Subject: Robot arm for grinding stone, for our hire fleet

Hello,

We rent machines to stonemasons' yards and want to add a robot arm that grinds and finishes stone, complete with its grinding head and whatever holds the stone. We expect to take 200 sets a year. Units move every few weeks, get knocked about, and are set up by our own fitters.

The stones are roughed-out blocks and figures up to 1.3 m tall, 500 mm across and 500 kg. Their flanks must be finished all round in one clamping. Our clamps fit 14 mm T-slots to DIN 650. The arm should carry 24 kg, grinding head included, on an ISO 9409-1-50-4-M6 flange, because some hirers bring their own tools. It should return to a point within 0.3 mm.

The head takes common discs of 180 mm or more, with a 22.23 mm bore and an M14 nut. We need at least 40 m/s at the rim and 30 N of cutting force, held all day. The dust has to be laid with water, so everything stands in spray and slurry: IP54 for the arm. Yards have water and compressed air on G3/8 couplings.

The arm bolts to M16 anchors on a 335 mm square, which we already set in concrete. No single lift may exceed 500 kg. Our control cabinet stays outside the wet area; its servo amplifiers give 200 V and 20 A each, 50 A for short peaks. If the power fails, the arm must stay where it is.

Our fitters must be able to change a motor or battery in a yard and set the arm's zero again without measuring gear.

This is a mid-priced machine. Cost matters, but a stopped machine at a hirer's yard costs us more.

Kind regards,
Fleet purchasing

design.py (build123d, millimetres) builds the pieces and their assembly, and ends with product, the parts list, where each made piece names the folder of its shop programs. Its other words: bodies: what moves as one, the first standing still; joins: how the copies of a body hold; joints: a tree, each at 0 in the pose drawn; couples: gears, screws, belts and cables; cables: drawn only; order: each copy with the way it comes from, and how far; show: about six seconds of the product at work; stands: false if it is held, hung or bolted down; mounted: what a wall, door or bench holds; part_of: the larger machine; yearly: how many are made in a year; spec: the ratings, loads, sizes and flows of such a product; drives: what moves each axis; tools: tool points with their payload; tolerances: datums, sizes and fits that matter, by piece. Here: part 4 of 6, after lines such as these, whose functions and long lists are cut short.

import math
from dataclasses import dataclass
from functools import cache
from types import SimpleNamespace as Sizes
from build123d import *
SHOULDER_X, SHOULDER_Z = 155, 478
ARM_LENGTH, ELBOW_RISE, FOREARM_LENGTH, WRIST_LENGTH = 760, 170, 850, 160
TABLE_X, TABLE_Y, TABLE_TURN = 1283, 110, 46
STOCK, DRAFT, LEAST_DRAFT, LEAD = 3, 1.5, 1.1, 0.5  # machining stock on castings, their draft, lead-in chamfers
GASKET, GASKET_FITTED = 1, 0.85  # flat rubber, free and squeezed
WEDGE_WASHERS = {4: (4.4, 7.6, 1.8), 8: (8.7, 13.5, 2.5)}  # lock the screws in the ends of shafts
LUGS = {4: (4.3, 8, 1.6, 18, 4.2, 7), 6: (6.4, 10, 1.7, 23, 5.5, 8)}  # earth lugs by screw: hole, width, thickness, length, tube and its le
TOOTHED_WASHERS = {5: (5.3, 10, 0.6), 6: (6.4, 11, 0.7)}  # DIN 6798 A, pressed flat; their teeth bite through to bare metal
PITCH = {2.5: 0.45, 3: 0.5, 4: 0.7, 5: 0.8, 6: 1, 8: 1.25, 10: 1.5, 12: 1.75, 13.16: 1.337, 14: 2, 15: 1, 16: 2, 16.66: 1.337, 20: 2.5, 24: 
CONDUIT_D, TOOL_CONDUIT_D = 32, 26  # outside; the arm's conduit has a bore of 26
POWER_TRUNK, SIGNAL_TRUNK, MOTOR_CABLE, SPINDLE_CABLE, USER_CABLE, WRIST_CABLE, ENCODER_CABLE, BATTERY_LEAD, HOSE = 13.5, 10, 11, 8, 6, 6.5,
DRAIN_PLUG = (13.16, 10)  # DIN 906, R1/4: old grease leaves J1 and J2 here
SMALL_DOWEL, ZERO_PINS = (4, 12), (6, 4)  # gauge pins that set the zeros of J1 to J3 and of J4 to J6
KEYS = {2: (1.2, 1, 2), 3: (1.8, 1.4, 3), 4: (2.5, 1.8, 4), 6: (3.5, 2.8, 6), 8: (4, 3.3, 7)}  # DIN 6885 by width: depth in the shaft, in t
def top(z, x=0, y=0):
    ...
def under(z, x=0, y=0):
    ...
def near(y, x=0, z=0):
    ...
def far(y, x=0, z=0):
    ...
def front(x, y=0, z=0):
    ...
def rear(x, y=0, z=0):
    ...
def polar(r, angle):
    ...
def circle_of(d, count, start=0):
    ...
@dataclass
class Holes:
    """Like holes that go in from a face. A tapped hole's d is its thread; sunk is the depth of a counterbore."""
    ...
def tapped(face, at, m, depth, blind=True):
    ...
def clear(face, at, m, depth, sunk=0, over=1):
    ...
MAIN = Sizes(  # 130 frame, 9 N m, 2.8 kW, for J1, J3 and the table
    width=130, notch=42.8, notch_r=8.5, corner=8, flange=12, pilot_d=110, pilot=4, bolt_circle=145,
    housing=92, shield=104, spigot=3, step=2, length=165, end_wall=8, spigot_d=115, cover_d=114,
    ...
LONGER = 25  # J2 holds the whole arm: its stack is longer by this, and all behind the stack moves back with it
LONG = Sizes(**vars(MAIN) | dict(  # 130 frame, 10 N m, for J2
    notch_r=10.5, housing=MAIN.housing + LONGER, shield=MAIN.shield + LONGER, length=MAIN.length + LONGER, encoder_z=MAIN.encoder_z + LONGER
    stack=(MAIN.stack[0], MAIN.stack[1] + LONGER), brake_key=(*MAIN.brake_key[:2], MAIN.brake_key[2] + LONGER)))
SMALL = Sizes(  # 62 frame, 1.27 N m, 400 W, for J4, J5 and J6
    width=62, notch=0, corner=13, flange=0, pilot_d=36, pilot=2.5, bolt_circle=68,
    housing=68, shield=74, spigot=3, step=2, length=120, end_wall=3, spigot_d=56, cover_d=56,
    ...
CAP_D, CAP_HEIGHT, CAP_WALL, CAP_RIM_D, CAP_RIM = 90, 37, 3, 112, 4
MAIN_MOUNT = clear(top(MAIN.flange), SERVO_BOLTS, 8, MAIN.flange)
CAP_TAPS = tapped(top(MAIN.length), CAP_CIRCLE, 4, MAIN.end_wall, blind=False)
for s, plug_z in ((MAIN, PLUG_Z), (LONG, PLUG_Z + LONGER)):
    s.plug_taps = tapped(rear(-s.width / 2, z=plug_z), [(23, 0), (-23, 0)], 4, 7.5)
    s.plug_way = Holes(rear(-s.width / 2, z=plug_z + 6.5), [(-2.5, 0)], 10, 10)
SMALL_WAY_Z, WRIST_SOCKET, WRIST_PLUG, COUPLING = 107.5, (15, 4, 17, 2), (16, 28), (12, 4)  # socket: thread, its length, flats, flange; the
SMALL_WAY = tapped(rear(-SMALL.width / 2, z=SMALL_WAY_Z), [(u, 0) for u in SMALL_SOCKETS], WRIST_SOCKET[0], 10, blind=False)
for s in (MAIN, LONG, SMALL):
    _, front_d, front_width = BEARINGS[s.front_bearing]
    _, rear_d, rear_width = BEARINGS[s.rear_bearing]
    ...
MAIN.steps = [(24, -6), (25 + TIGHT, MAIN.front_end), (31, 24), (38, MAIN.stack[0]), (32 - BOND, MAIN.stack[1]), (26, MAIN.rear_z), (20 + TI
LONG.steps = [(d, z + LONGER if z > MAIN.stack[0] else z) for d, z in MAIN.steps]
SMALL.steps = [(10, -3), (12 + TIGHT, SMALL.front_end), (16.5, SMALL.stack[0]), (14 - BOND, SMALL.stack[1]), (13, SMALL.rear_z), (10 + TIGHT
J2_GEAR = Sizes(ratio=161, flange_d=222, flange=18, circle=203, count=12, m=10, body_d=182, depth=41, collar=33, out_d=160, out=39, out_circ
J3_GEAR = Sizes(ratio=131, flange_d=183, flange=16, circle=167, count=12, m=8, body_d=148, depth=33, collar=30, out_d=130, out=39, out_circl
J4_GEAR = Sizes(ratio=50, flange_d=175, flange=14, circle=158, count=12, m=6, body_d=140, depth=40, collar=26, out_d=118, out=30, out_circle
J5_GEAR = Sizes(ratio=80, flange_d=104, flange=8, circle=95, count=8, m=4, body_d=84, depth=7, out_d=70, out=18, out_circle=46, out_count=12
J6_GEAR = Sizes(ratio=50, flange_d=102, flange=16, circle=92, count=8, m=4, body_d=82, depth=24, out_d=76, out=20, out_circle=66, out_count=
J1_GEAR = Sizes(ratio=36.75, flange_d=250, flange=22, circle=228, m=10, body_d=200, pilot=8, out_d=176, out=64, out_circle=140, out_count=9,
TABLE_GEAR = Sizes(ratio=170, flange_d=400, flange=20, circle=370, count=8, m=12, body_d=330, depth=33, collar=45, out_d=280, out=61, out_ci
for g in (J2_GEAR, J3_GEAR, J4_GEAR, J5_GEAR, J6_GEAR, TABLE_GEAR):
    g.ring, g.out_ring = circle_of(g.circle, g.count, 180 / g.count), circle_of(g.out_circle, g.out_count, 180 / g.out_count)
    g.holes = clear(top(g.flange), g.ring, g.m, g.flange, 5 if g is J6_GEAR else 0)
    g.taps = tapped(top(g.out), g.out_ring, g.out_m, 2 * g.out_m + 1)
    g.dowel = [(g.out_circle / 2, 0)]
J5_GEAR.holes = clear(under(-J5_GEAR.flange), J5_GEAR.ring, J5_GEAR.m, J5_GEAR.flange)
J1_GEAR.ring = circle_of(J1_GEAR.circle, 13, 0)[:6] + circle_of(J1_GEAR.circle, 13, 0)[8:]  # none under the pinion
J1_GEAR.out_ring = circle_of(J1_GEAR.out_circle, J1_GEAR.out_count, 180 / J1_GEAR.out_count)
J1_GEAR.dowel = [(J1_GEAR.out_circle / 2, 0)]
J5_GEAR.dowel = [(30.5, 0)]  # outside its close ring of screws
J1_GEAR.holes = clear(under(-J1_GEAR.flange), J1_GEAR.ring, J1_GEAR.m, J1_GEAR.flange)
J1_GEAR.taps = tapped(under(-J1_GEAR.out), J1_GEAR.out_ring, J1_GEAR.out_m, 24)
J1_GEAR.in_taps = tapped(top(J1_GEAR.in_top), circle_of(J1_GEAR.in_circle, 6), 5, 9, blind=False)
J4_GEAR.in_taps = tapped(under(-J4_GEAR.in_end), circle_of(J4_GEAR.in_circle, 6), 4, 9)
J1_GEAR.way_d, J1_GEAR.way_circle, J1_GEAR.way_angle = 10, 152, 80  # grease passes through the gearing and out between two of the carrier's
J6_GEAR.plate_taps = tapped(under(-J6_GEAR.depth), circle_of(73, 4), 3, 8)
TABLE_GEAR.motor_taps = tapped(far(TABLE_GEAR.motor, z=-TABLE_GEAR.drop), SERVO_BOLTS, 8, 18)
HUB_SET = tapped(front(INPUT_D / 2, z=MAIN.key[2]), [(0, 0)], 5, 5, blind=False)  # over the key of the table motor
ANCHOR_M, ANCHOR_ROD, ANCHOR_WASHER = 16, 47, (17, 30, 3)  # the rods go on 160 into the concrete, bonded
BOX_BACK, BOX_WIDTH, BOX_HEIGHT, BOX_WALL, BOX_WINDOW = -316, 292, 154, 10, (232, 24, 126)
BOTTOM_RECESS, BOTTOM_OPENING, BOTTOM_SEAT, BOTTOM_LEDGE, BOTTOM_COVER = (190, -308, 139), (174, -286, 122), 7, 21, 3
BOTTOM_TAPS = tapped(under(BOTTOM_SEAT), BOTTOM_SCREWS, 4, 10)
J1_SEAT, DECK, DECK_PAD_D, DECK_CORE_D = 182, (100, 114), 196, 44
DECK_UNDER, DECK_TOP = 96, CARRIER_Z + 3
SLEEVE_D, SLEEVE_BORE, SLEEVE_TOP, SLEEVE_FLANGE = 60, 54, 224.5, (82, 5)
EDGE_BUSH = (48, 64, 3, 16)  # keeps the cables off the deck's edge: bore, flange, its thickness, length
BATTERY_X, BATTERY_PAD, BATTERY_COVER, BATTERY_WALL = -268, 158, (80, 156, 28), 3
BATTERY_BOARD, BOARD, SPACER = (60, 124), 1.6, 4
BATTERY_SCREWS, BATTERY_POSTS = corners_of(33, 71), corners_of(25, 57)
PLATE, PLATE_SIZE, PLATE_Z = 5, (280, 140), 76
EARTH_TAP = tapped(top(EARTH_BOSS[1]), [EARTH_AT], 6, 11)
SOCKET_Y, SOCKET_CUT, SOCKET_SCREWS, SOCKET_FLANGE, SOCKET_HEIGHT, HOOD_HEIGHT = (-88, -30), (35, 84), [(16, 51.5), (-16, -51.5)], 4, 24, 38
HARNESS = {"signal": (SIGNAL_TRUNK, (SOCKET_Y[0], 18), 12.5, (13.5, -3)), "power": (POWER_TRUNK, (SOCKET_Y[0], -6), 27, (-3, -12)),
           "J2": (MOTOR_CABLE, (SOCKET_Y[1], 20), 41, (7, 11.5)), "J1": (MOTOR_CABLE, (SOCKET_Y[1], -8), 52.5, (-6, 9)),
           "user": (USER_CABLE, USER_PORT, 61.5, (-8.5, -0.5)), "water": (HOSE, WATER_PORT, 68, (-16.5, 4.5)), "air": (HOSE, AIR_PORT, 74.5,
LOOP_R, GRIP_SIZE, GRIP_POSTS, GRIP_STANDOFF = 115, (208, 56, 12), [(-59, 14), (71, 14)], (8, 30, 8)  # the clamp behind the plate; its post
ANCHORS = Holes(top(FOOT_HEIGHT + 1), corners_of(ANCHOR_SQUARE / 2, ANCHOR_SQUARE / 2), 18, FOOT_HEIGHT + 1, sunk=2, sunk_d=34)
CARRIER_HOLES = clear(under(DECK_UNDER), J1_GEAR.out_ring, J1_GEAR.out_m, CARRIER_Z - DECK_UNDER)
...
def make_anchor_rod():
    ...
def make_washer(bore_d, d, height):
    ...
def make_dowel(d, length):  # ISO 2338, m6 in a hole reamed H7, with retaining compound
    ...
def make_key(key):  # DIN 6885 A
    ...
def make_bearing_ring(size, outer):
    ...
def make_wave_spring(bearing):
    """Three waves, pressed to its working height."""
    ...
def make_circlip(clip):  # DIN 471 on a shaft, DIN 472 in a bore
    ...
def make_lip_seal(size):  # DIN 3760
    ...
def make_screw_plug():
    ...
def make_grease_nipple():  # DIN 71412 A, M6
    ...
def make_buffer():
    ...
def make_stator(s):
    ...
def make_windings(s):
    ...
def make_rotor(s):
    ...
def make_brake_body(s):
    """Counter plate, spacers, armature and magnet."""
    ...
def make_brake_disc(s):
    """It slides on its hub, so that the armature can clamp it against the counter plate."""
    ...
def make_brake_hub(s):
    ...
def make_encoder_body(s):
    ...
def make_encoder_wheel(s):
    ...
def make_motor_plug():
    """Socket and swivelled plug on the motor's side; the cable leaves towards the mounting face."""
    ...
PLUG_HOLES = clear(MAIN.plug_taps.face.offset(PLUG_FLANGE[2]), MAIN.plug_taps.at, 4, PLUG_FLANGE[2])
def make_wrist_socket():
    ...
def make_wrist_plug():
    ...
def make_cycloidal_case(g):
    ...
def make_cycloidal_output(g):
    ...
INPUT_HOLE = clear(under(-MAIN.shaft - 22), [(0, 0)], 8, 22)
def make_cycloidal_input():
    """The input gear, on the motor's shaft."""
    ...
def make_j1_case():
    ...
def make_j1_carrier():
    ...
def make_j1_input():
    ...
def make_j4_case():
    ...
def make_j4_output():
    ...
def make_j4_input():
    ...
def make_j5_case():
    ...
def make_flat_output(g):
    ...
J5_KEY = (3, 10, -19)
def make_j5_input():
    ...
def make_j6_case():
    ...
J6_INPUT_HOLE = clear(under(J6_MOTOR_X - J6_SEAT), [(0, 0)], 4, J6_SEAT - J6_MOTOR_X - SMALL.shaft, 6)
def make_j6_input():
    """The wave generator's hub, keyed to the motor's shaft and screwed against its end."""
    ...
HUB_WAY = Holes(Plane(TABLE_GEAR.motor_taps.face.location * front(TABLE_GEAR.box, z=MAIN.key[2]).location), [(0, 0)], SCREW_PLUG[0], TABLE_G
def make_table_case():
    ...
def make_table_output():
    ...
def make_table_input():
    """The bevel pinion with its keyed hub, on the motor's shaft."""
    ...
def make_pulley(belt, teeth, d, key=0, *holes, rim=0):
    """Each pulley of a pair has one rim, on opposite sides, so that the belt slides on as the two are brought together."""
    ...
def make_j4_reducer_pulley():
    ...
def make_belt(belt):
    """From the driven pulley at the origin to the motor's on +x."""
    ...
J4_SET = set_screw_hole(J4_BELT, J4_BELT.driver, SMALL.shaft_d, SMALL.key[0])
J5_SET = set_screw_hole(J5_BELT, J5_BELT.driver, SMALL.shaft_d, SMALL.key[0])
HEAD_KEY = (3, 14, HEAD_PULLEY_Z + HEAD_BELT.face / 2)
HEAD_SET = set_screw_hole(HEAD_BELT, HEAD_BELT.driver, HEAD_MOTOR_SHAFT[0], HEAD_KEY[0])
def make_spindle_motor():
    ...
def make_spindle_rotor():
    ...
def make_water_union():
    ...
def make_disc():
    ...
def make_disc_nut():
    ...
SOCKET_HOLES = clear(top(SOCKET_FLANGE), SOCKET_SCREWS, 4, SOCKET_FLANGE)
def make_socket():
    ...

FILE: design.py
def make_socket_hood():
    with BuildPart() as hood:
        pad(top(SOCKET_HEIGHT), centred(43, 94, 5), HOOD_HEIGHT, 2)
        fillet(hood.faces().sort_by(Axis.Z)[-1].edges(), 3)
        pad(top(SOCKET_HEIGHT + HOOD_HEIGHT), hexagon(28), 10)
    return hood.part


def make_port(d, across, height):
    """A round socket or air coupling with its sealing ring and cap."""
    with BuildPart() as port:
        shaft(-12, [(d, 1), (d + 2, height)])
        pad(Plane.XY, hexagon(across), 5)
    return port.part


JUNCTION_TAPS = tapped(near(0), JUNCTION_HOLES.at, 5, 12)


def make_plug_block():
    length, width, height = JUNCTION_SIZE
    cuff, end = front(0, CUFF_Y - HOOD_SIDE - HOOD_WALL), CUFF_END - JUNCTION_X
    with BuildPart() as block:
        pad(near(0), centred(length, height, 3), -width)
        turned([(0, 0), (CUFF_D / 2 - 2, 0), (CUFF_D / 2 - 2, end - CUFF_NUT), (CUFF_D / 2, end - CUFF_NUT, 1), (CUFF_D / 2, end, 2), (0, end)], cuff)
        drill(JUNCTION_TAPS)
    return block.part


def make_harness_seal():
    """Split rubber between two plates, which four screws draw together: it swells against the bore and round each cable, and is drawn as far as it would swell free."""
    d, height, squeeze = HARNESS_SEAL
    with BuildPart() as seal:
        shaft(-height, [(d + 2 * squeeze, 0)])
        for u, v in circle_of(d - 12, 4, 45):
            pad(top(0, u, v), hexagon(7), 3)
        drill(*[Holes(top(0), [riser], cable_d, height) for cable_d, _, _, riser in HARNESS.values()])
    return seal.part


def make_edge_bush():
    bore_d, flange_d, flange, length = EDGE_BUSH
    with BuildPart() as bush:
        turned([(bore_d / 2, -flange, 2.5), (flange_d / 2, -flange), (flange_d / 2, 0), (SLEEVE_BORE / 2, 0), (SLEEVE_BORE / 2, length - LEAD), (SLEEVE_BORE / 2 - LEAD, length), (bore_d / 2, length, 2)])
    return bush.part


GRIP_FACE = under(-GRIP_STANDOFF[1] - GRIP_SIZE[2])
GRIP_HOLES = clear(GRIP_FACE, [(u, -v) for u, v in GRIP_POSTS], 5, GRIP_SIZE[2])
STANDOFF_TAP = tapped(top(GRIP_STANDOFF[1]), [(0, 0)], 5, 10)


def make_harness_clamp():
    with BuildPart() as clamp:
        pad(GRIP_FACE, centred(*GRIP_SIZE[:2], 5, 0, -4), -GRIP_SIZE[2])
        drill(GRIP_HOLES, *[Holes(GRIP_FACE, [(u, -v)], cable_d, GRIP_SIZE[2]) for cable_d, (u, v), _, _ in HARNESS.values()])
    return clamp.part


def make_clamp_standoff():
    across, length, stud_length = GRIP_STANDOFF
    with BuildPart() as standoff:
        shaft(-stud_length, [(STANDOFF_TAP.d, 1)])
        pad(Plane.XY, hexagon(across), length)
        drill(STANDOFF_TAP)
    return standoff.part


SADDLE_TAPS = tapped(top(SADDLE_BAND[1] + SADDLE_NUT[1]), [(0, v) for v in SADDLE_SCREWS], 5, SADDLE_BAND[1] + SADDLE_NUT[1], blind=False)


def make_saddle():
    (width, t), r, end = SADDLE_BAND, CONDUIT_D / 2, SADDLE_SCREWS[1] + 6
    with BuildPart() as saddle:
        pad(Plane.XY, centred(width, 2 * end, 3), t)
        pad(front(-width / 2), Rot(0, 0, 90) * slot(2 * r, 2 * (r + t)), width)
        pad(front(-width / 2), Rot(0, 0, 90) * slot(2 * r, 2 * r), width, mode=CUT)
        faced(under(0), height=2 * CONDUIT_D)
        for u, v in SADDLE_TAPS.at:
            rod(top(t, u, v), SADDLE_NUT[0], 0, SADDLE_NUT[1])
        drill(SADDLE_TAPS)
    return saddle.part


def make_cord_clip():
    width, t = CLIP_BAND
    with BuildPart() as clip:
        pad(Plane.XY, panel(-width / 2, CLIP_EYES["water"][0], -width / 2, width / 2, 2), t)
        for aside, height in CLIP_EYES.values():
            rod(far(0, aside, height), 2 * height - 0.1, -width / 2, width / 2)
        for name, (aside, height) in CLIP_EYES.items():
            rod(far(0, aside, height), TOOL_WAYS[name][0], -width / 2, width / 2, CUT)
        drill(clear(top(t), [(0, 0)], 5, t))
    return clip.part


STRIP_TAPS = tapped(top(0), STRIP_SCREWS, 4, 10)


def make_plug_strip():
    with BuildPart() as strip:
        pad(Plane.XY, centred(*STRIP_SIZE[:2], 3), -STRIP_SIZE[2])
        drill(STRIP_TAPS)
    return strip.part


CLAMP_HOLES = clear(top(CLAMP_SIZE[2]), [(0, v) for v in CLAMP_SCREWS], 5, CLAMP_SIZE[2], 11)
CLAMP_AXIS = 19.5


def make_retractor():
    """Slide guide, return spring and the conduit's end fitting, which stops it and holds the plugs of cord and hose."""
    axis, spring_end = front(CLAMP_SIZE[0] / 2, z=CLAMP_AXIS), RETURN_SPRING[1]
    with BuildPart() as retractor:
        pad(Plane.XY, centred(*CLAMP_SIZE[:2], 3), CLAMP_SIZE[2])
        rod(axis, TOOL_CONDUIT_D + 1, -CLAMP_SIZE[0], 0, CUT)
        ring(axis, TOOL_CONDUIT_D + 1, RETURN_SPRING[0], 0, spring_end)
        turned([(0, 0), (END_FITTING[0] / 2, 0), (END_FITTING[0] / 2, 20, 2), (12, 20), (12, END_FITTING[1], 3), (0, END_FITTING[1])], axis.offset(spring_end))
        drill(CLAMP_HOLES, *[Holes(axis.offset(spring_end + END_FITTING[1]), [(0, v)], d, END_FITTING[1]) for d, v in TOOL_WAYS.values()])
    return retractor.part


def gland_body(size, conduit_d, floor):
    """The conduit goes in as far as the floor; behind it is the sealing insert."""
    thread, length, across, height = size
    shaft(-length, [(thread, 1), (across - 2, height)])
    pad(Plane.XY, hexagon(across), 8)
    rod(Plane.XY, conduit_d, floor, height, CUT)


GLAND_FLOOR, TOOL_GLAND_FLOOR = 8, 20
BRANCH_MOUTH = Plane(Pos(0, 0, WATER_BRANCH[0]) * Rot(0, 0, -WATER_BRANCH[2]) * Rot(180 - WATER_BRANCH[1], 0, 0) * Pos(0, 0, WATER_BRANCH[3]))


def make_elbow_gland():
    with BuildPart() as gland:
        gland_body(ELBOW_GLAND, CONDUIT_D, GLAND_FLOOR)
        drill(*[Holes(top(GLAND_FLOOR), [at], HARNESS[name][0], GLAND_FLOOR + ELBOW_GLAND[1]) for name, at in GLAND_WAYS.items()])
    return gland.part


def make_tool_gland():
    """The water hose joins the conduit through a branch, in front of the insert that seals the box."""
    with BuildPart() as gland:
        rod(BRANCH_MOUTH, 12, -WATER_BRANCH[3], 0)
        gland_body(TOOL_GLAND, TOOL_CONDUIT_D, TOOL_GLAND_FLOOR)
        cord, y = TOOL_WAYS["cord"]
        drill(Holes(top(TOOL_GLAND_FLOOR), [(y, 0)], cord, TOOL_GLAND_FLOOR + TOOL_GLAND[1]), Holes(BRANCH_MOUTH, [(0, 0)], HOSE, WATER_BRANCH[3]))
    return gland.part


GLAND_NUT, ELBOW_NUT, OUTLET_NUT = (TOOL_GLAND[0], 38, 6), (ELBOW_GLAND[0], 46, 7), (AIR_OUTLET[2], 17, 4)


def make_panel_nut(d, across, height):
    with BuildPart() as nut:
        pad(Plane.XY, hexagon(across), height)
        rod(Plane.XY, d, 0, height, CUT)
    return nut.part


def make_grommet(hole_d, wall, *ways):
    """Each way is a diameter and its place."""
    r = hole_d / 2
    with BuildPart() as grommet:
        turned([(0, 2), (r + 2.5, 2, 1), (r + 2.5, 0), (r, 0), (r, -wall), (r + 0.7, -wall), (r - 0.5, -wall - 2), (0, -wall - 2)])
        drill(*[Holes(top(2), [(u, -v)], d, wall + 4) for d, u, v in ways])
    return grommet.part


def make_cable_bush(hole_d, wall, cable_d):
    r, hole = cable_d / 2 + 0.05, hole_d / 2
    with BuildPart() as bush:
        turned([(r, 1.5), (hole + 1.5, 1.5, 0.8), (hole + 1.5, 0), (hole, 0), (hole, -wall), (r, -wall)])
    return bush.part


def make_inlet_grommet():
    with BuildPart() as grommet:
        pad(top(PAD_Z), inlet_outline(), BRACKET + SHEET)
        pad(top(BOX_FLOOR + SHEET), inlet_outline(2.5), 2)
        pad(top(PAD_Z), inlet_outline(0.7), -2, 30)
        drill(*[Holes(top(BOX_FLOOR + SHEET + 2), [(x, y)], d, BRACKET + SHEET + 4) for d, x, y in INLET_WAYS.values()])
    return grommet.part

# ---------------------------------------------------------------- the workpiece
def make_stone():
    hewn = [1.0, 0.94, 1.04, 0.97, 1.07, 0.96, 1.02, 1.0, 0.93, 1.05, 0.98, 1.08, 0.95, 1.01]
    with BuildPart() as stone:
        rows = []
        for j, (z, left, right, half) in enumerate(STONE_BLOCK):
            points = [polar(hewn[(k + j // 2) % len(hewn)], 360 * k / len(hewn)) for k in range(len(hewn))]
            rows.append(top(z, (left + right) / 2).location * outline([(u * (right - left) / 2, v * half) for u, v in points]))
        loft(rows, ruled=True)
        rows = []
        for j, (z, left, right, half, flute) in enumerate(STONE_FIGURE):
            points = [polar(1 - flute * math.sin(math.radians(a)) ** 2 * (1 + math.sin(math.radians(5 * a + 16 * j))), a) for a in range(0, 360, 12)]
            rows.append(Face(Wire([Edge.make_spline([Vector((left + right) / 2 + u * (right - left) / 2 * 0.96, v * half, z) for u, v in points], periodic=True, parameters=list(range(len(points) + 1)))])))
        loft(rows)
    return stone.part


# ================================================================ where things go
J1_REDUCER = Pos(0, 0, J1_SEAT)
J2_REDUCER = near(J2_SEAT, SHOULDER_X, SHOULDER_Z).location
J3_REDUCER = ELBOW * near(J3_SEAT).location
J4_REDUCER = FORE * front(J4_SEAT).location
J5_REDUCER = FORE * far(J5_SEAT, FOREARM_LENGTH).location
J6_REDUCER = WRIST * front(J6_SEAT).location
TABLE_REDUCER = TABLE * Pos(0, 0, FRAME_PAD)
BELT_CASE = FORE * front(RING_BACK - CASE_DEPTH).location
CASE_COVER_AT = BELT_CASE * CASE_WINDOW.face.location
MAIN_SERVOS = [Pos(J1_MOTOR_X, 0, J1_MOTOR_Z), J2_MOTOR_SEAT.face.location * Rot(0, 0, 180), ELBOW * J3_MOTOR_SEAT.face.location, TABLE_REDUCER * TABLE_GEAR.motor_taps.face.location]
SHOULDER_SERVO, SHORT_SERVOS = MAIN_SERVOS[1], [MAIN_SERVOS[0], *MAIN_SERVOS[2:]]
MAIN_BACKS = [MAIN_SERVOS[0], SHOULDER_SERVO * Pos(0, 0, LONGER), *MAIN_SERVOS[2:]]  # for the pieces behind the stack, which all four share
WRIST_SERVOS = [FORE * rear(RING_BACK - CASE_DEPTH, J4_BELT.centres).location, FORE * far(-FORE_SIDE, J5_MOTOR_X).location, WRIST * rear(J6_MOTOR_X).location * Rot(0, 0, 180)]
SERVOS = {"Main": (MAIN, MAIN_SERVOS), "Wrist": (SMALL, WRIST_SERVOS)}
CENTRE_GEAR = Pos(0, 0, J1_SEAT + J1_GEAR.in_top)
PINION = MAIN_SERVOS[0]
BOTTOM_AT = BASE * Pos(0, 0, BOTTOM_SEAT - GASKET_FITTED - BOTTOM_COVER)
PLATE_SEAT = BASE * rear(BOX_BACK, z=PLATE_Z).location
PLATE_AT = PLATE_SEAT * Pos(0, 0, GASKET_FITTED)
BASE_LUG = EARTH_TAP.places(BASE)[0] * Rot(0, 0, 180)
GRIP_FEET = [PLATE_AT * under(0, u, v).location for u, v in GRIP_POSTS]
SOCKETS = [PLATE_AT * Pos(y, 0, PLATE) for y in SOCKET_Y]
BATTERY = BASE * Pos(BATTERY_X, 0, BATTERY_PAD)
BATTERY_LID = BATTERY * Pos(0, 0, GASKET_FITTED)
PLUG_BLOCK = Pos(JUNCTION_X, HOOD_SIDE + HOOD_WALL, JUNCTION_Z)
SADDLES = [ARM * far(ARM_OUTER + ARM_WALL, x).location for x in SADDLE_X]
HUB_CAP_AT = ARM * HUB_CAP_TAPS.face.location
ROLL = FORE * front(ROLL_BACK).location
J4_PULLEY = FORE * rear(J4_SEAT - J4_GEAR.in_end).location
J4_MOTOR_PULLEY = J4_PULLEY * Pos(J4_BELT.centres, 0, 0)
J5_PULLEYS = [WRIST_SERVOS[1] * Pos(0, 0, -SMALL.shaft), J5_REDUCER * under(J5_BELT.face - J5_GEAR.in_end).location]  # the motor's has its rim outside, the reducer's inside
J5_PLATE = FORE * near(-FORE_SIDE, J5_MOTOR_X).location
GASKETS = [FORE * near(-FORE_SIDE).location, FORE * far(FORE_SIDE).location]
COVERS = [place * Pos(0, 0, GASKET_FITTED) for place in GASKETS]
TRUNNION = WRIST * far(WRIST_SIDE).location
TRUNNION_BEARING = FORE * far(TRUNNION_BEARING_Y, FOREARM_LENGTH).location
MOTOR_RING = WRIST * front(J6_MOTOR_X).location
HEAD_MOTOR_AT = GRINDER * Pos(0, HEAD_BELT.centres, 0)
HEAD_PULLEY = HEAD_MOTOR_AT * Pos(0, 0, HEAD_PULLEY_Z)
BELT_CAP_AT, CORD_CLIP = GRINDER * BELT_WINDOW.face.location, CLIP_TAP.places(TOOL)[0]
SPINDLE_PULLEY = GRINDER * Pos(0, 0, HEAD_PULLEY_Z)
ELBOW_GLAND_SEAT = ELBOW * BRACKET_GLAND.face.location
TOOL_CLAMP = COVERS[1] * TOOL_CLAMP_TAPS.face.location
BRAKE_BOARD_AT = ELBOW * Pos(BRAKE_BOARD_X, 0, BOX_FLOOR + BRAKE_STANDOFF)
PLUG_STRIP = ELBOW * STRIP_HOLES.face.offset(-SHEET).location
GLAND = ELBOW * TRAY_GLAND.face.location
BOX_LUG, OUTLET = TRAY_EARTH.places(ELBOW)[0], TRAY_AIR.places(ELBOW)[0]
LID_PADS = [ELBOW * near(y, z=BOX_FLOOR).location for y in (SHEET + LID_PAD - BOX_HALF, BOX_HALF - SHEET)]
SHAFT_ENDS = [*PINION_HOLE.places(PINION), *INPUT_HOLE.places(MAIN_SERVOS[1]), *INPUT_HOLE.places(MAIN_SERVOS[2])]
SPINDLE_END = GRINDER * under(HEAD_PULLEY_Z - SPINDLE_WASHER[2]).location
J6_SHAFT_END = J6_INPUT_HOLE.places(WRIST_SERVOS[2])[0]
WRIST_SOCKETS, SIGNAL_SOCKETS = zip(*[SMALL_WAY.places(servo) for servo in WRIST_SERVOS])
WATER_UNION = JET[1].places(GRINDER)[0]
JACKS = JACK_TAPS.places(TABLE)
STONE = Pos(TABLE_X, TABLE_Y, 0)


def each(holes, frames, lift=0):
    return [place for frame in frames for place in holes.places(frame, lift)]


def set_screw_at(frame, belt, key, d):
    return frame * front(d / 2 - KEYS[key[0]][0] + KEYS[key[0]][2] + SET_SCREW[1], z=belt.face / 2).location


# Socket screws by their job: thread, length, places. All but the earth screw go in with thread-locking compound, which also seals the holes that go through a wall
SCREWS = {
    "J1 carrier screw": (12, 40, CARRIER_HOLES.places(BASE)),
    "Sleeve screw": (4, 12, SLEEVE_HOLES.places(BASE)),
    "Connector plate screw": (5, 14, PLATE_HOLES.places(PLATE_AT, TOOTHED_WASHERS[5][2])),
    "Earth screw": (6, 12, [BASE_LUG * Pos(0, 0, LUGS[6][2] + TOOTHED_WASHERS[6][2])]),
    "Harness clamp screw": (5, 20, GRIP_HOLES.places(PLATE_AT)),
    "Socket screw": (4, 8, each(SOCKET_HOLES, SOCKETS)),
    "Battery board screw": (3, 12, [BATTERY * Pos(u, v, SPACER + BOARD) for u, v in BATTERY_POSTS]),
    "Battery cover screw": (4, 30, BATTERY_COVER_HOLES.places(BATTERY_LID)),
    "J1 flange screw": (10, 40, J1_GEAR.holes.places(J1_REDUCER)),
    "Centre gear screw": (5, 16, CENTRE_HOLES.places(CENTRE_GEAR)),
    "Pinion screw": (8, 40, PINION_HOLE.places(PINION, WEDGE_WASHERS[8][2])),
    "Plug block screw": (5, 20, JUNCTION_HOLES.places()),
    "Blanking screw": (10, 16, HARNESS_TAPS.places() + ELBOW_BOSS_TAP.places(ELBOW)),
    "J2 flange screw": (10, 35, J2_GEAR.holes.places(J2_REDUCER)),
    "J2 hub screw": (10, 35, J2_HUB_HOLES.places(ARM)),
    "Input gear screw": (8, 35, each(INPUT_HOLE, MAIN_SERVOS[1:3], WEDGE_WASHERS[8][2])),
    "J3 flange screw": (8, 30, J3_GEAR.holes.places(J3_REDUCER)),
    "J3 hub screw": (8, 30, J3_HUB_HOLES.places(ARM)),
    "J4 flange screw": (6, 25, J4_GEAR.holes.places(J4_REDUCER)),
    "J4 pulley screw": (4, 14, J4_PULLEY_HOLES.places(J4_PULLEY)),
    "Belt case screw": (6, 35, CASE_TAPS.places(ELBOW, CASE_DEPTH + CASE_WASHER[2])),
    "Access screw": (8, 10, CASE_ACCESS.places(BELT_CASE)),
    "Bracket screw": (6, 16, TRAY_HOLES.places(ELBOW)),
    "Plug strip screw": (4, 10, STRIP_HOLES.places(ELBOW)),
    "Brake board screw": (3, 8, [BRAKE_BOARD_AT * Pos(u, v, BOARD) for u, v in BRAKE_POSTS]),
    "Junction lid screw": (4, 8, BOX_LID_HOLES.places(ELBOW)),
    "Guide screw": (5, 35, CLAMP_HOLES.places(TOOL_CLAMP)),
    "Roll flange screw": (6, 16, ROLL_HOLES.places(ROLL)),
    "Neck screw": (6, 25, NECK_HOLES.places(FORE)),
    "J5 motor screw": (4, 10, MOTOR_PLATE_HOLES.places(J5_PLATE)),
    "Motor plate screw": (4, 12, MOTOR_PLATE_TAPS.places(FORE, MOTOR_PLATE)),
    "J5 flange screw": (4, 14, J5_GEAR.holes.places(J5_REDUCER)),
    "J5 output screw": (4, 12, J5_OUT_HOLES.places(WRIST)),
    "Trunnion screw": (4, 25, TRUNNION_HOLES.places(TRUNNION)),
    "Nose screw": (5, 8, NOSE_TAP.places(WRIST)),
    "Cover screw": (4, 16, each(COVER_HOLES, COVERS)),
    "J6 motor screw": (4, 10, J6_PLATE_HOLES[0].places(MOTOR_RING)),
    "Motor ring screw": (3, 14, J6_PLATE_HOLES[1].places(MOTOR_RING)),
    "J6 input screw": (4, 20, [J6_SHAFT_END * Pos(0, 0, WEDGE_WASHERS[4][2])]),
    "J6 flange screw": (4, 20, J6_GEAR.holes.places(J6_REDUCER)),
    "Tool flange screw": (4, 12, FLANGE_HOLES.places(TOOL)),
    "Tool plate screw": (6, 16, ADAPTER_HOLES.places(TOOL)),
    "Tool neck screw": (6, 20, ADAPTER_NECK_HOLES.places(TOOL)),
    "Head lid screw": (5, 16, LID_HOLES[0].places(GRINDER)),
    "Spindle motor screw": (4, 14, HEAD_MOTOR_TAPS.places(HEAD_MOTOR_AT, HEAD_LID)),
    "Head case screw": (4, 16, HEAD_HOLES.places(GRINDER)),
    "Belt cap screw": (4, 12, BELT_CAP_HOLES.places(BELT_CAP_AT)),
    "Cord clip screw": (5, 10, [CORD_CLIP * Pos(0, 0, CLIP_BAND[1])]),
    "Quill screw": (4, 14, QUILL_HOLES.places(GRINDER)),
    "Spindle screw": (4, 12, [SPINDLE_END * Pos(0, 0, WEDGE_WASHERS[4][2])]),
    "Guard screw": (5, 45, GUARD_HOLES.places(GRINDER)),
    "Table flange screw": (12, 45, TABLE_GEAR.holes.places(TABLE_REDUCER)),
    "Platter screw": (12, 60, PLATTER_HOLES.places(TABLE)),
    "Skirt screw": (6, 12, [place for holes in SKIRT_TAPS for place in holes.places(TABLE, SKIRT)]),
    "Main mounting screw": (8, 25, each(MAIN_MOUNT, MAIN_SERVOS)),
    "Main tie screw": (MAIN.tie_m, MAIN.tie_length, each(MAIN.cover_holes, MAIN_BACKS)),
    "Main brake screw": (MAIN.brake_m, 45, each(MAIN.brake_holes, MAIN_BACKS)),
    "Main encoder screw": (MAIN.encoder_m, 25, each(MAIN.encoder_holes, MAIN_BACKS)),
    "Main cap screw": (4, 10, each(CAP_TAPS, MAIN_BACKS, CAP_RIM)),
    "Main plug screw": (4, 10, each(PLUG_HOLES, MAIN_BACKS)),
    "Wrist tie screw": (SMALL.tie_m, SMALL.tie_length, each(SMALL.cover_holes, WRIST_SERVOS)),
    "Wrist brake screw": (SMALL.brake_m, 30, each(SMALL.brake_holes, WRIST_SERVOS)),
    "Wrist encoder screw": (SMALL.encoder_m, 16, each(SMALL.encoder_holes, WRIST_SERVOS)),
}


def screws(job):
    m, length, places = SCREWS[job]
    return [place * make_socket_screw(m, length) for place in places]


def at_all(places, piece, offset=Location()):
    return [place * offset * piece for place in places]


ANCHOR_SEATS = ANCHORS.places(BASE) + FRAME_ANCHORS.places(TABLE)
NIPPLES = J1_GREASE.places() + [place for holes in HUB_GREASE for place in holes.places(ARM)]
VENTS = J1_VENT.places(lift=-0.5) + J3_VENT[1].places(ELBOW, -0.5)
DRAINS = J1_DRAIN[2].places(BASE, -3) + J2_DRAIN.places(lift=-0.5)
HUB_PINS = [holes.places(ARM, -holes.depth - 10)[0] for holes in HUB_DOWELS]
OUTPUT_PINS = [ROLL * Pos(*J4_GEAR.dowel[0], -6), J5_PIN.places(WRIST, -6)[0], J6_PIN.places(TOOL, -FLANGE_THICK - 6)[0]]

if __name__ == "__main__":
    assembly = Compound(children=[
        BASE * make_base(),  # Base-1
        *at_all([Pos(*seat.position) * Pos(0, 0, ANCHOR_ROD - seat.position.Z) for seat in ANCHOR_SEATS], make_anchor_rod()),  # Anchor rod
        *at_all(ANCHOR_SEATS, make_washer(*ANCHOR_WASHER)),  # Anchor washer
        *at_all(ANCHOR_SEATS, make_nut(ANCHOR_M, 24, 14.8), Pos(0, 0, ANCHOR_WASHER[2])),  # Anchor nut
        BOTTOM_AT * Pos(0, 0, BOTTOM_COVER) * make_bottom_gasket(),  # Bottom gasket-1
        BOTTOM_AT * make_bottom_cover(),  # Bottom cover-1
        *at_all(BOTTOM_TAPS.places(BASE, GASKET_FITTED + BOTTOM_COVER), make_button_screw(4, 12)),  # Bottom screw
        *at_all(DRAINS, make_set_screw(*DRAIN_PLUG)),  # Drain plug
        BASE * make_cable_sleeve(),  # Cable sleeve-1
        BASE * J1_REDUCER * make_j1_carrier(),  # J1 reducer carrier-1
        CARRIER_DOWEL.places(BASE, -20)[0] * make_dowel(10, 30),  # Carrier dowel-1
        PLATE_SEAT * make_plate_gasket(),  # Plate gasket-1
        PLATE_AT * make_connector_plate(),  # Connector plate-1

        *at_all(PLATE_HOLES.places(PLATE_AT), make_washer(*TOOTHED_WASHERS[5])),  # Plate washer
        *at_all(GRIP_FEET, make_clamp_standoff()),  # Clamp standoff
        PLATE_AT * make_harness_clamp(),  # Harness clamp-1
        BASE * Pos(0, 0, DECK_UNDER) * make_edge_bush(),  # Edge bush-1
        BASE_LUG * make_earth_lug(6),  # Base earth lug-1
        BASE_LUG * Pos(0, 0, LUGS[6][2]) * make_washer(*TOOTHED_WASHERS[6]),  # Earth washer-1
        *at_all(SOCKETS, make_socket()),  # Main socket
        *at_all(SOCKETS, make_socket_hood()),  # Main plug
        PORT_TAPS[0].places(PLATE_AT)[0] * make_port(25, 30, 24),  # User socket-1
        PORT_TAPS[1].places(PLATE_AT)[0] * make_port(16.66, 22, 16),  # Air port-1
        PORT_TAPS[1].places(PLATE_AT)[1] * make_port(16.66, 22, 16),  # Water port-1
        *[BATTERY * Pos(u, v) * make_washer(3.2, 6, SPACER) for u, v in BATTERY_POSTS],  # Board spacer
        BATTERY * Pos(0, 0, SPACER) * make_battery_board(),  # Battery board-1
        BATTERY_WAY.places(BASE)[0] * make_cable_bush(BATTERY_WAY.d, BATTERY_WAY.depth, BATTERY_LEAD),  # Battery bush-1
        BATTERY * make_battery_gasket(),  # Battery gasket-1
        BATTERY_LID * make_battery_cover(),  # Battery cover-1

        Location() * make_turret(),  # Turret-1
        J1_REDUCER * make_j1_case(),  # J1 reducer case-1
        J1_REDUCER * make_j1_input(),  # J1 reducer input-1
        CENTRE_GEAR * make_centre_gear(),  # Centre gear-1
        PINION * make_pinion(),  # Pinion-1
        PINION * Pos(0, 0, PINION_SHOULDER) * make_bearing_ring(PINION_BEARING, True),  # Pinion bearing outer-1
        PINION * Pos(0, 0, PINION_SHOULDER) * make_bearing_ring(PINION_BEARING, False),  # Pinion bearing inner-1
        under(CHAMBER_TOP + 11).location * make_lip_seal(DECK_SEAL),  # Sleeve seal-1
        BASE * Pos(0, 0, SEAL_BLOCK[3]) * make_harness_seal(),  # Harness seal-1
        PLUG_BLOCK * make_plug_block(),  # Plug block-1
        BUFFER_TAP.places()[0] * make_buffer(),  # Buffer-1
        *at_all(NIPPLES, make_grease_nipple()),  # Grease nipple
        *at_all(VENTS, make_set_screw(6, 8)),  # Vent plug
        *at_all(SHAFT_ENDS, make_washer(*WEDGE_WASHERS[8])),  # Gear lock washer
        J2_REDUCER * make_cycloidal_case(J2_GEAR),  # J2 reducer case-1
        ARM * near(J2_SEAT).location * make_cycloidal_output(J2_GEAR),  # J2 reducer output-1
        MAIN_SERVOS[1] * make_cycloidal_input(),  # J2 reducer input-1

        ARM * make_lower_arm(),  # Lower arm-1
        *at_all(HUB_PINS, make_dowel(8, 24)),  # Hub dowel
        *at_all(SADDLES, make_saddle()),  # Saddle
        *at_all(SADDLE_HOLES.places(ARM), make_button_screw(5, 16)),  # Saddle screw
        HUB_CAP_AT * make_hub_cap(),  # Hub cap-1
        *at_all(HUB_CAP_HOLES.places(HUB_CAP_AT), make_button_screw(4, 20)),  # Hub cap screw
        ARM * near(J3_SEAT, ARM_LENGTH).location * make_cycloidal_output(J3_GEAR),  # J3 reducer output-1
        J3_REDUCER * make_cycloidal_case(J3_GEAR),  # J3 reducer case-1
        MAIN_SERVOS[2] * make_cycloidal_input(),  # J3 reducer input-1

        ELBOW * make_elbow_housing(),  # Elbow housing-1
        J4_REDUCER * make_j4_case(),  # J4 reducer case-1
        J4_REDUCER * make_j4_output(),  # J4 reducer output-1
        J4_REDUCER * make_j4_input(),  # J4 reducer input-1
        BELT_CASE * make_belt_case(),  # Belt case-1
        *at_all(CASE_TAPS.places(ELBOW, CASE_DEPTH), make_washer(*CASE_WASHER)),  # Belt case washer
        CASE_COVER_AT * make_case_cover(),  # Case cover-1
        *at_all(CASE_COVER_HOLES.places(CASE_COVER_AT), make_button_screw(4, 10)),  # Case cover screw
        CASE_LEAD_HOLE.places(CASE_COVER_AT)[0] * make_grommet(CASE_LEAD_HOLE.d, CASE_LEAD_HOLE.depth, *TUBE_LEADS.values()),  # Case grommet-1
        *at_all(CASE_MOTOR_HOLES.places(BELT_CASE), make_button_screw(4, 10)),  # J4 motor screw
        J4_PULLEY * make_j4_reducer_pulley(),  # J4 reducer pulley-1
        J4_MOTOR_PULLEY * make_pulley(J4_BELT, J4_BELT.driver, SMALL.shaft_d, SMALL.key[0], J4_SET, rim=1),  # J4 motor pulley-1
        J4_PULLEY * make_belt(J4_BELT),  # J4 belt-1
        ELBOW * make_box_bracket(),  # Box bracket-1
        ELBOW * make_junction_box(),  # Junction box-1
        ELBOW * make_junction_lid(),  # Junction lid-1
        *at_all(LID_PADS, make_lid_pad()),  # Lid pad
        ELBOW * Pos(0, 0, LID_UNDER - LID_PAD) * make_roof_pad(),  # Roof pad-1
        *[ELBOW * Pos(x, y, TRAY_TOP) * make_washer(*LID_SPACER) for x, y in LID_SCREWS],  # Lid spacer
        *at_all(TRAY_NUTS.places(ELBOW), make_clinch_nut()),  # Lid nut
        BOX_LUG * Pos(0, 0, -SHEET) * make_earth_stud(),  # Earth stud-1
        BOX_LUG * make_earth_lug(4),  # Box earth lug-1
        BOX_LUG * Pos(0, 0, LUGS[4][2]) * make_nut(4, 7, 3.2),  # Earth nut-1
        ELBOW * make_inlet_grommet(),  # Inlet grommet-1
        OUTLET * make_port(*OUTLET_NUT[:2], 12),  # Air outlet-1
        OUTLET * Pos(0, 0, -SHEET - OUTLET_NUT[2]) * make_panel_nut(*OUTLET_NUT),  # Outlet nut-1
        *[BRAKE_BOARD_AT * Pos(u, v, -BRAKE_STANDOFF) * make_washer(3, 4.2, BRAKE_STANDOFF) for u, v in BRAKE_POSTS],  # Standoff
        BRAKE_BOARD_AT * make_brake_board(),  # Brake board-1
        PLUG_STRIP * make_plug_strip(),  # Plug strip-1
        GLAND * make_tool_gland(),  # Conduit gland-1
        GLAND * Pos(0, 0, -SHEET - GLAND_NUT[2]) * make_panel_nut(*GLAND_NUT),  # Gland nut-1
        TRAY_GROMMET.places(ELBOW)[0] * make_grommet(TRAY_GROMMET.d, SHEET, (BOX_GROMMET[2], 0, 0)),  # Grommet-1
        ELBOW_GLAND_SEAT * make_elbow_gland(),  # Elbow gland-1
        ELBOW_GLAND_SEAT * Pos(0, 0, -BRACKET - ELBOW_NUT[2]) * make_panel_nut(*ELBOW_NUT),  # Elbow gland nut-1

        ROLL * make_roll_flange(),  # Roll flange-1
        ROLL * make_roll_tube(),  # Roll tube-1
        ROLL_DOWEL.places(ROLL, -10)[0] * make_dowel(6, 20),  # Neck dowel-1
        *at_all(OUTPUT_PINS, make_dowel(*SMALL_DOWEL)),  # Output dowel
        FORE * make_forearm(),  # Forearm-1
        *at_all(GASKETS, make_cover_gasket()),  # Cover gasket
        COVERS[0] * make_belt_cover(),  # Belt cover-1
        COVERS[1] * make_lead_cover(),  # Lead cover-1
        TOOL_CLAMP * make_retractor(),  # Forearm guide-1
        J5_PLATE * make_motor_plate(),  # Motor plate-1
        *at_all(J5_PULLEYS, make_pulley(J5_BELT, J5_BELT.driver, SMALL.shaft_d, SMALL.key[0], J5_SET)),  # J5 pulley
        J5_PULLEYS[0] * make_belt(J5_BELT),  # J5 belt-1
        J5_REDUCER * make_j5_case(),  # J5 reducer case-1
        J5_REDUCER * make_j5_input(),  # J5 reducer input-1
        J5_REDUCER * key_face(J5_KEY, J5_GEAR.in_d).location * make_key(J5_KEY),  # J5 key-1
        WRIST * far(J5_SEAT).location * make_flat_output(J5_GEAR),  # J5 reducer output-1
        TRUNNION_BEARING * make_bearing_ring("6816", True),  # Trunnion bearing outer-1
        TRUNNION_BEARING * make_bearing_ring("6816", False),  # Trunnion bearing inner-1
        FORE * near(TRUNNION_SHOULDER, FOREARM_LENGTH).location * make_lip_seal(TRUNNION_SEAL),  # Trunnion seal-1

        WRIST * make_wrist_body(),  # Wrist body-1
        TRUNNION * make_trunnion(),  # Trunnion-1
        MOTOR_RING * make_motor_ring(),  # Motor ring-1
        J6_REDUCER * make_j6_case(),  # J6 reducer case-1
        WRIST_SERVOS[2] * make_j6_input(),  # J6 reducer input-1
        J6_SHAFT_END * make_washer(*WEDGE_WASHERS[4]),  # J6 lock washer-1
        TOOL * Pos(0, 0, J6_SEAT - WRIST_LENGTH) * make_flat_output(J6_GEAR),  # J6 reducer output-1
        TOOL * make_tool_flange(),  # Tool flange-1

        FLANGE_PIN.places(TOOL, -8)[0] * make_dowel(6, 16),  # Tool dowel-1
        TOOL * make_tool_plate(),  # Tool plate-1
        TOOL * make_tool_neck(),  # Tool neck-1
        *at_all(WRIST_TAP.places(WRIST) + NECK_TAP.places(TOOL), make_button_screw(5, 6)),  # Button screw
        CORD_CLIP * make_cord_clip(),  # Cord clip-1
        GRINDER * make_head_lid(),  # Head lid-1
        GRINDER * make_head_case(),  # Head case-1
        *at_all(HEAD_PIN_HOLES.places(GRINDER, -6), make_dowel(*SMALL_DOWEL)),  # Case dowel
        BELT_CAP_AT * make_belt_cap(),  # Belt cap-1
        HEAD_MOTOR_AT * make_spindle_motor(),  # Spindle motor-1
        HEAD_MOTOR_AT * make_spindle_rotor(),  # Spindle motor rotor-1
        HEAD_MOTOR_AT * key_face(HEAD_KEY, HEAD_MOTOR_SHAFT[0]).location * make_key(HEAD_KEY),  # Spindle motor key-1
        HEAD_PULLEY * make_pulley(HEAD_BELT, HEAD_BELT.driver, HEAD_MOTOR_SHAFT[0], HEAD_KEY[0], HEAD_SET),  # Spindle motor pulley-1
        SPINDLE_PULLEY * make_pulley(HEAD_BELT, HEAD_BELT.driven, SPINDLE_STEPS[0][0], SPINDLE_KEY[0], rim=1),  # Spindle pulley-1
        SPINDLE_PULLEY * Rot(0, 0, 90) * make_belt(HEAD_BELT),  # Spindle belt-1
        SPINDLE_PULLEY * Pos(0, 0, -SPINDLE_WASHER[2]) * make_washer(*SPINDLE_WASHER),  # Spindle washer-1
        SPINDLE_END * make_washer(*WEDGE_WASHERS[4]),  # Spindle lock washer-1
        GRINDER * key_face(SPINDLE_KEY, SPINDLE_STEPS[0][0]).location * make_key(SPINDLE_KEY),  # Spindle key-1
        GRINDER * key_face(*SPINDLE_KEYS[1]).location * make_key(FLANGE_KEY),  # Flange key-1
        GRINDER * make_quill(),  # Quill-1
        GRINDER * make_spindle(),  # Spindle-1
        GRINDER * Pos(0, 0, TAIL_Z) * make_bearing_ring(TAIL_BEARING, True),  # Spindle bearing outer-1
        GRINDER * Pos(0, 0, TAIL_Z) * make_bearing_ring(TAIL_BEARING, False),  # Spindle bearing inner-1
        GRINDER * Pos(0, 0, TAIL_END) * make_wave_spring(TAIL_BEARING),  # Spindle wave spring-1
        GRINDER * Pos(0, 0, TAIL_Z - SHAFT_CLIP.thick) * make_circlip(SHAFT_CLIP),  # Spindle circlip-1
        GRINDER * Pos(0, 0, NOSE_Z) * make_bearing_ring(NOSE_BEARING, True),  # Nose bearing outer-1
        GRINDER * Pos(0, 0, NOSE_Z) * make_bearing_ring(NOSE_BEARING, False),  # Nose bearing inner-1
        GRINDER * Pos(0, 0, NOSE_END) * make_circlip(BORE_CLIP),  # Quill circlip-1
        GRINDER * Pos(0, 0, QUILL_END - NOSE_SEAL[2]) * make_lip_seal(NOSE_SEAL),  # Nose seal-1
        GRINDER * make_backing_flange(),  # Backing flange-1
        GRINDER * Pos(0, 0, DISC_Z) * make_disc(),  # Disc-1
        GRINDER * Pos(0, 0, DISC_Z + DISC) * make_disc_nut(),  # Disc nut-1
        GRINDER * make_disc_guard(),  # Disc guard-1
        WATER_UNION * make_water_union(),  # Water union-1
        *at_all([set_screw_at(place, J5_BELT, SMALL.key, SMALL.shaft_d) for place in (J4_MOTOR_PULLEY, *J5_PULLEYS)] + [set_screw_at(HEAD_PULLEY, HEAD_BELT, HEAD_KEY, HEAD_MOTOR_SHAFT[0])], make_set_screw(*SET_SCREW)),  # Set screw

        TABLE * make_table_frame(),  # Table frame-1
        *at_all(JACKS, make_hex_screw(JACK_TAPS.d, JACK_LENGTH, JACK_NUT[1], 15), Pos(0, 0, JACK_LENGTH - JACK_BOSS[1])),  # Levelling screw
        *at_all(JACKS, make_nut(*JACK_NUT)),  # Levelling nut
        TABLE_REDUCER * make_table_case(),  # Table reducer case-1
        TABLE_REDUCER * make_table_output(),  # Table reducer output-1
        MAIN_SERVOS[3] * make_table_input(),  # Table reducer input-1
        HUB_SET.places(MAIN_SERVOS[3])[0] * make_set_screw(HUB_SET.d, HUB_SET.depth),  # Hub screw-1
        HUB_WAY.places(TABLE_REDUCER)[0] * make_screw_plug(),  # Screw plug-1
        TABLE_PORT.places(TABLE)[0] * make_port(TABLE_PORT.d, 36, 24),  # Table socket-1
        TABLE * make_platter(),  # Platter-1
        TABLE * make_table_skirt(),  # Table skirt-1
        STONE * make_stone(),  # Stone-1

        *at_all(SHORT_SERVOS, make_main_servo_housing()),  # Main servo housing
        *at_all(MAIN_BACKS, make_main_servo_shield()),  # Main servo shield
        *at_all(MAIN_BACKS, make_main_servo_cover()),  # Main servo cover
        *at_all(SHORT_SERVOS, make_main_servo_shaft()),  # Main servo shaft
        *at_all(SHORT_SERVOS, make_stator(MAIN)),  # Main stator
        *at_all(SHORT_SERVOS, make_windings(MAIN)),  # Main windings
        *at_all(SHORT_SERVOS, make_rotor(MAIN)),  # Main rotor
        *at_all(MAIN_SERVOS, make_bearing_ring(MAIN.front_bearing, True), Pos(0, 0, MAIN.front_z)),  # Main front bearing outer

        *at_all(MAIN_SERVOS, make_bearing_ring(MAIN.front_bearing, False), Pos(0, 0, MAIN.front_z)),  # Main front bearing inner
        *at_all(MAIN_SERVOS, make_wave_spring(MAIN.front_bearing), Pos(0, 0, MAIN.spring_z)),  # Main wave spring
        *at_all(MAIN_BACKS, make_bearing_ring(MAIN.rear_bearing, True), Pos(0, 0, MAIN.rear_z)),  # Main rear bearing outer
        *at_all(MAIN_BACKS, make_bearing_ring(MAIN.rear_bearing, False), Pos(0, 0, MAIN.rear_z)),  # Main rear bearing inner
        *at_all(MAIN_BACKS, make_brake_body(MAIN)),  # Main brake
        *at_all(MAIN_BACKS, make_brake_disc(MAIN)),  # Main brake disc
        *at_all(MAIN_BACKS, make_brake_hub(MAIN)),  # Main brake hub
        *at_all(MAIN_BACKS, make_encoder_body(MAIN)),  # Main encoder
        *at_all(MAIN_BACKS, make_encoder_wheel(MAIN)),  # Main encoder wheel
        *at_all(MAIN_SERVOS, make_key(MAIN.key), key_face(MAIN.key, MAIN.shaft_d).location),  # Main shaft key
        *at_all(MAIN_BACKS, make_key(MAIN.brake_key), key_face(MAIN.brake_key, MAIN.brake_bore).location),  # Main brake key
        *at_all(MAIN_SERVOS, make_lip_seal(MAIN.seal), under(MAIN.seal[2] - MAIN.pilot).location),  # Main shaft seal
        *at_all(MAIN_BACKS, make_encoder_cap(), Pos(0, 0, MAIN.length)),  # Encoder cap
        *at_all(MAIN_BACKS, make_motor_plug()),  # Motor plug

        SHOULDER_SERVO * make_shoulder_servo_housing(),  # Shoulder servo housing-1
        SHOULDER_SERVO * make_shoulder_servo_shaft(),  # Shoulder servo shaft-1
        SHOULDER_SERVO * make_stator(LONG),  # Shoulder stator-1
        SHOULDER_SERVO * make_windings(LONG),  # Shoulder windings-1
        SHOULDER_SERVO * make_rotor(LONG),  # Shoulder rotor-1

        *at_all(WRIST_SERVOS, make_wrist_servo_housing()),  # Wrist servo housing
        *at_all(WRIST_SERVOS, make_wrist_servo_shield()),  # Wrist servo shield
        *at_all(WRIST_SERVOS, make_wrist_servo_cover()),  # Wrist servo cover
        *at_all(WRIST_SERVOS, make_wrist_servo_shaft()),  # Wrist servo shaft
        *at_all(WRIST_SERVOS, make_stator(SMALL)),  # Wrist stator
        *at_all(WRIST_SERVOS, make_windings(SMALL)),  # Wrist windings
        *at_all(WRIST_SERVOS, make_rotor(SMALL)),  # Wrist rotor
        *at_all(WRIST_SERVOS, make_bearing_ring(SMALL.front_bearing, True), Pos(0, 0, SMALL.front_z)),  # Wrist front bearing outer
        *at_all(WRIST_SERVOS, make_bearing_ring(SMALL.front_bearing, False), Pos(0, 0, SMALL.front_z)),  # Wrist front bearing inner
        *at_all(WRIST_SERVOS, make_wave_spring(SMALL.front_bearing), Pos(0, 0, SMALL.spring_z)),  # Wrist wave spring
        *at_all(WRIST_SERVOS, make_bearing_ring(SMALL.rear_bearing, True), Pos(0, 0, SMALL.rear_z)),  # Wrist rear bearing outer
        *at_all(WRIST_SERVOS, make_bearing_ring(SMALL.rear_bearing, False), Pos(0, 0, SMALL.rear_z)),  # Wrist rear bearing inner
        *at_all(WRIST_SERVOS, make_brake_body(SMALL)),  # Wrist brake
        *at_all(WRIST_SERVOS, make_brake_disc(SMALL)),  # Wrist brake disc
        *at_all(WRIST_SERVOS, make_brake_hub(SMALL)),  # Wrist brake hub
        *at_all(WRIST_SERVOS, make_encoder_body(SMALL)),  # Wrist encoder
        *at_all(WRIST_SERVOS, make_encoder_wheel(SMALL)),  # Wrist encoder wheel
        *at_all(WRIST_SERVOS, make_key(SMALL.key), key_face(SMALL.key, SMALL.shaft_d).location),  # Wrist shaft key
        *at_all(WRIST_SERVOS, make_key(SMALL.brake_key), key_face(SMALL.brake_key, SMALL.brake_bore).location),  # Wrist brake key
        *at_all(WRIST_SERVOS, make_lip_seal(SMALL.seal), under(SMALL.seal[2] - SMALL.pilot).location),  # Wrist shaft seal
        *at_all(WRIST_SOCKETS, make_wrist_socket()),  # Wrist socket
        *at_all(WRIST_SOCKETS, make_wrist_plug(), Pos(0, 0, WRIST_SOCKET[3])),  # Wrist plug
        *at_all(SIGNAL_SOCKETS, make_wrist_socket()),  # Signal socket
        *at_all(SIGNAL_SOCKETS, make_wrist_plug(), Pos(0, 0, WRIST_SOCKET[3])),  # Signal plug

        *screws("J1 carrier screw"),  # J1 carrier screw
        *screws("Sleeve screw"),  # Sleeve screw
        *screws("Connector plate screw"),  # Connector plate screw
        *screws("Earth screw"),  # Earth screw
        *screws("Harness clamp screw"),  # Harness clamp screw
        *screws("Socket screw"),  # Socket screw
        *screws("Battery board screw"),  # Battery board screw
        *screws("Battery cover screw"),  # Battery cover screw
        *screws("J1 flange screw"),  # J1 flange screw
        *screws("Centre gear screw"),  # Centre gear screw
        *screws("Pinion screw"),  # Pinion screw
        *screws("Plug block screw"),  # Plug block screw
        *screws("Blanking screw"),  # Blanking screw
        *screws("J2 flange screw"),  # J2 flange screw
        *screws("J2 hub screw"),  # J2 hub screw
        *screws("Input gear screw"),  # Input gear screw
        *screws("J3 flange screw"),  # J3 flange screw
        *screws("J3 hub screw"),  # J3 hub screw
        *screws("J4 flange screw"),  # J4 flange screw
        *screws("J4 pulley screw"),  # J4 pulley screw
        *screws("Belt case screw"),  # Belt case screw
        *screws("Access screw"),  # Access screw
        *screws("Bracket screw"),  # Bracket screw
        *screws("Plug strip screw"),  # Plug strip screw
        *screws("Brake board screw"),  # Brake board screw
        *screws("Junction lid screw"),  # Junction lid screw
        *screws("Guide screw"),  # Guide screw
        *screws("Roll flange screw"),  # Roll flange screw
        *screws("Neck screw"),  # Neck screw
        *screws("J5 motor screw"),  # J5 motor screw
        *screws("Motor plate screw"),  # Motor plate screw
        *screws("J5 flange screw"),  # J5 flange screw
        *screws("J5 output screw"),  # J5 output screw
        *screws("Trunnion screw"),  # Trunnion screw
        *screws("Nose screw"),  # Nose screw
        *screws("Cover screw"),  # Cover screw
        *screws("J6 motor screw"),  # J6 motor screw
        *screws("Motor ring screw"),  # Motor ring screw
        *screws("J6 input screw"),  # J6 input screw
        *screws("J6 flange screw"),  # J6 flange screw
        *screws("Tool flange screw"),  # Tool flange screw
        *screws("Tool plate screw"),  # Tool plate screw
        *screws("Tool neck screw"),  # Tool neck screw
        *screws("Head lid screw"),  # Head lid screw
        *screws("Spindle motor screw"),  # Spindle motor screw
        *screws("Head case screw"),  # Head case screw
        *screws("Belt cap screw"),  # Belt cap screw
        *screws("Cord clip screw"),  # Cord clip screw
        *screws("Quill screw"),  # Quill screw
        *screws("Spindle screw"),  # Spindle screw
        *screws("Guard screw"),  # Guard screw
        *screws("Table flange screw"),  # Table flange screw
        *screws("Platter screw"),  # Platter screw
        *screws("Skirt screw"),  # Skirt screw
        *screws("Main mounting screw"),  # Main mounting screw
        *screws("Main tie screw"),  # Main tie screw
        *screws("Main brake screw"),  # Main brake screw
        *screws("Main encoder screw"),  # Main encoder screw
        *screws("Main cap screw"),  # Main cap screw
        *screws("Main plug screw"),  # Main plug screw
        *screws("Wrist tie screw"),  # Wrist tie screw
        *screws("Wrist brake screw"),  # Wrist brake screw
        *screws("Wrist encoder screw"),  # Wrist encoder screw
    ])


# ================================================================ the product
BLUE, BLACK, WHITE, GREY, DARK = "#12519f paint", "#141414 paint", "#d6d4ce paint", "#8d8c84 paint", "#2c2b2a paint"
IRON, CAST_ALU, ALU, STEEL, GEAR_STEEL = "ductile iron", "aluminium A356", "aluminium 6061-T6", "steel C45", "case-hardening steel 16MnCr5"
MADE = {
    "Base": (IRON, BLUE), "Turret": (IRON, BLUE), "Lower arm": (IRON, BLUE), "Elbow housing": (CAST_ALU, BLUE), "Forearm": (CAST_ALU, BLUE), "Wrist body": (CAST_ALU, BLUE),
    "Belt cover": (CAST_ALU, BLUE), "Lead cover": (CAST_ALU, BLUE), "Cover gasket": ("rubber NBR", "black rubber"),
    "Connector plate": ("mild steel S235", DARK), "Plate gasket": ("rubber NBR", "black rubber"), "Battery cover": (ALU, "#4c5a74 paint"), "Battery gasket": ("rubber NBR", "black rubber"),
    "Battery board": ("FR4", "green"), "Brake board": ("FR4", "green"),
    "Cable sleeve": (STEEL, "steel"), "Centre gear": (GEAR_STEEL, "steel"), "Pinion": (GEAR_STEEL, "steel"),
    "Belt case": (ALU, BLACK), "Box bracket": ("mild steel S235", "#4d504c paint"), "Junction box": ("steel DC01", GREY), "Junction lid": ("steel DC01", GREY), "Lid pad": ("foam", "black rubber"),
    "Roll flange": (ALU, BLUE), "Roll tube": ("stainless steel 304", "stainless steel"), "Motor plate": ("mild steel S235", "zinc steel"),
    "Trunnion": (STEEL, "blackened steel"), "Motor ring": (ALU, "aluminium"), "Tool flange": (STEEL, "blackened steel"),
    "Tool plate": (ALU, WHITE), "Tool neck": (ALU, WHITE), "Head lid": (ALU, DARK), "Head case": (ALU, WHITE), "Quill": (ALU, WHITE),
    "Spindle": ("stainless steel 420", "stainless steel"), "Backing flange": (ALU, "#66706c paint"), "Disc guard": (ALU, "#4a4540 paint"),
    "Main servo housing": (ALU, BLACK), "Main servo shield": ("cast iron", BLACK), "Main servo cover": (ALU, BLACK), "Main servo shaft": (STEEL, "steel"), "Encoder cap": (ALU, "#6e1a1c paint"),
    "Wrist servo housing": (ALU, BLACK), "Wrist servo shield": ("cast iron", BLACK), "Wrist servo cover": (ALU, BLACK), "Wrist servo shaft": (STEEL, "steel"),
    "Table frame": ("cast iron", "#4b5054 paint"), "Platter": ("cast iron", "grey steel"), "Table skirt": ("mild steel S235", "#232425 paint"),
    "Case cover": ("steel DC01", BLACK), "Belt cap": (ALU, WHITE),
    "Bottom cover": ("mild steel S235", DARK), "Bottom gasket": ("rubber NBR", "black rubber"), "Roof pad": ("foam", "black rubber"), "Hub cap": (ALU, BLUE),
    "Shoulder servo housing": (ALU, BLACK), "Shoulder servo shaft": (STEEL, "steel"),
}
PIECES = {name: {"folder": name.lower().replace(" ", "_"), "material": material, "finish": finish} for name, (material, finish) in MADE.items()}
PIECES["Spindle"]["threads"] = [{"male": True, "d": 14, "pitch": PITCH[14], "from": [0, 0, SPINDLE_STEPS[-1][1]], "to": [0, 0, SPINDLE_STEPS[-2][1]]}]


def buy(sold_as, material, finish, **grams):
    """Lists the pieces of one bought unit: Piece_name=grams, or (grams, its threads)."""
    for name, data in grams.items():
        weight, *taps = data if isinstance(data, tuple) else (data,)
        threads = [thread for holes in taps for thread in ([holes] if isinstance(holes, dict) else holes.threads())]
        PIECES[name.replace("_", " ")] = {"bought": sold_as, "material": material, "finish": finish, "grams": weight, **({"threads": threads} if threads else {})}


def stud(d, length, pitch=None):
    return {"male": True, "d": d, "pitch": pitch or PITCH[d], "from": [0, 0, 0], "to": [0, 0, -length]}


def nut_thread(d, _, height, pitch):
    return {"male": False, "d": d, "pitch": pitch, "from": [0, 0, 0], "to": [0, 0, height]}


for job, (m, length, _) in SCREWS.items():
    PIECES[job] = {"bought": f"ISO4762 M{m}x{length}", "finish": BLUE if job in ("J2 hub screw", "J3 hub screw", "Blanking screw", "Plug block screw") else "blackened steel"}
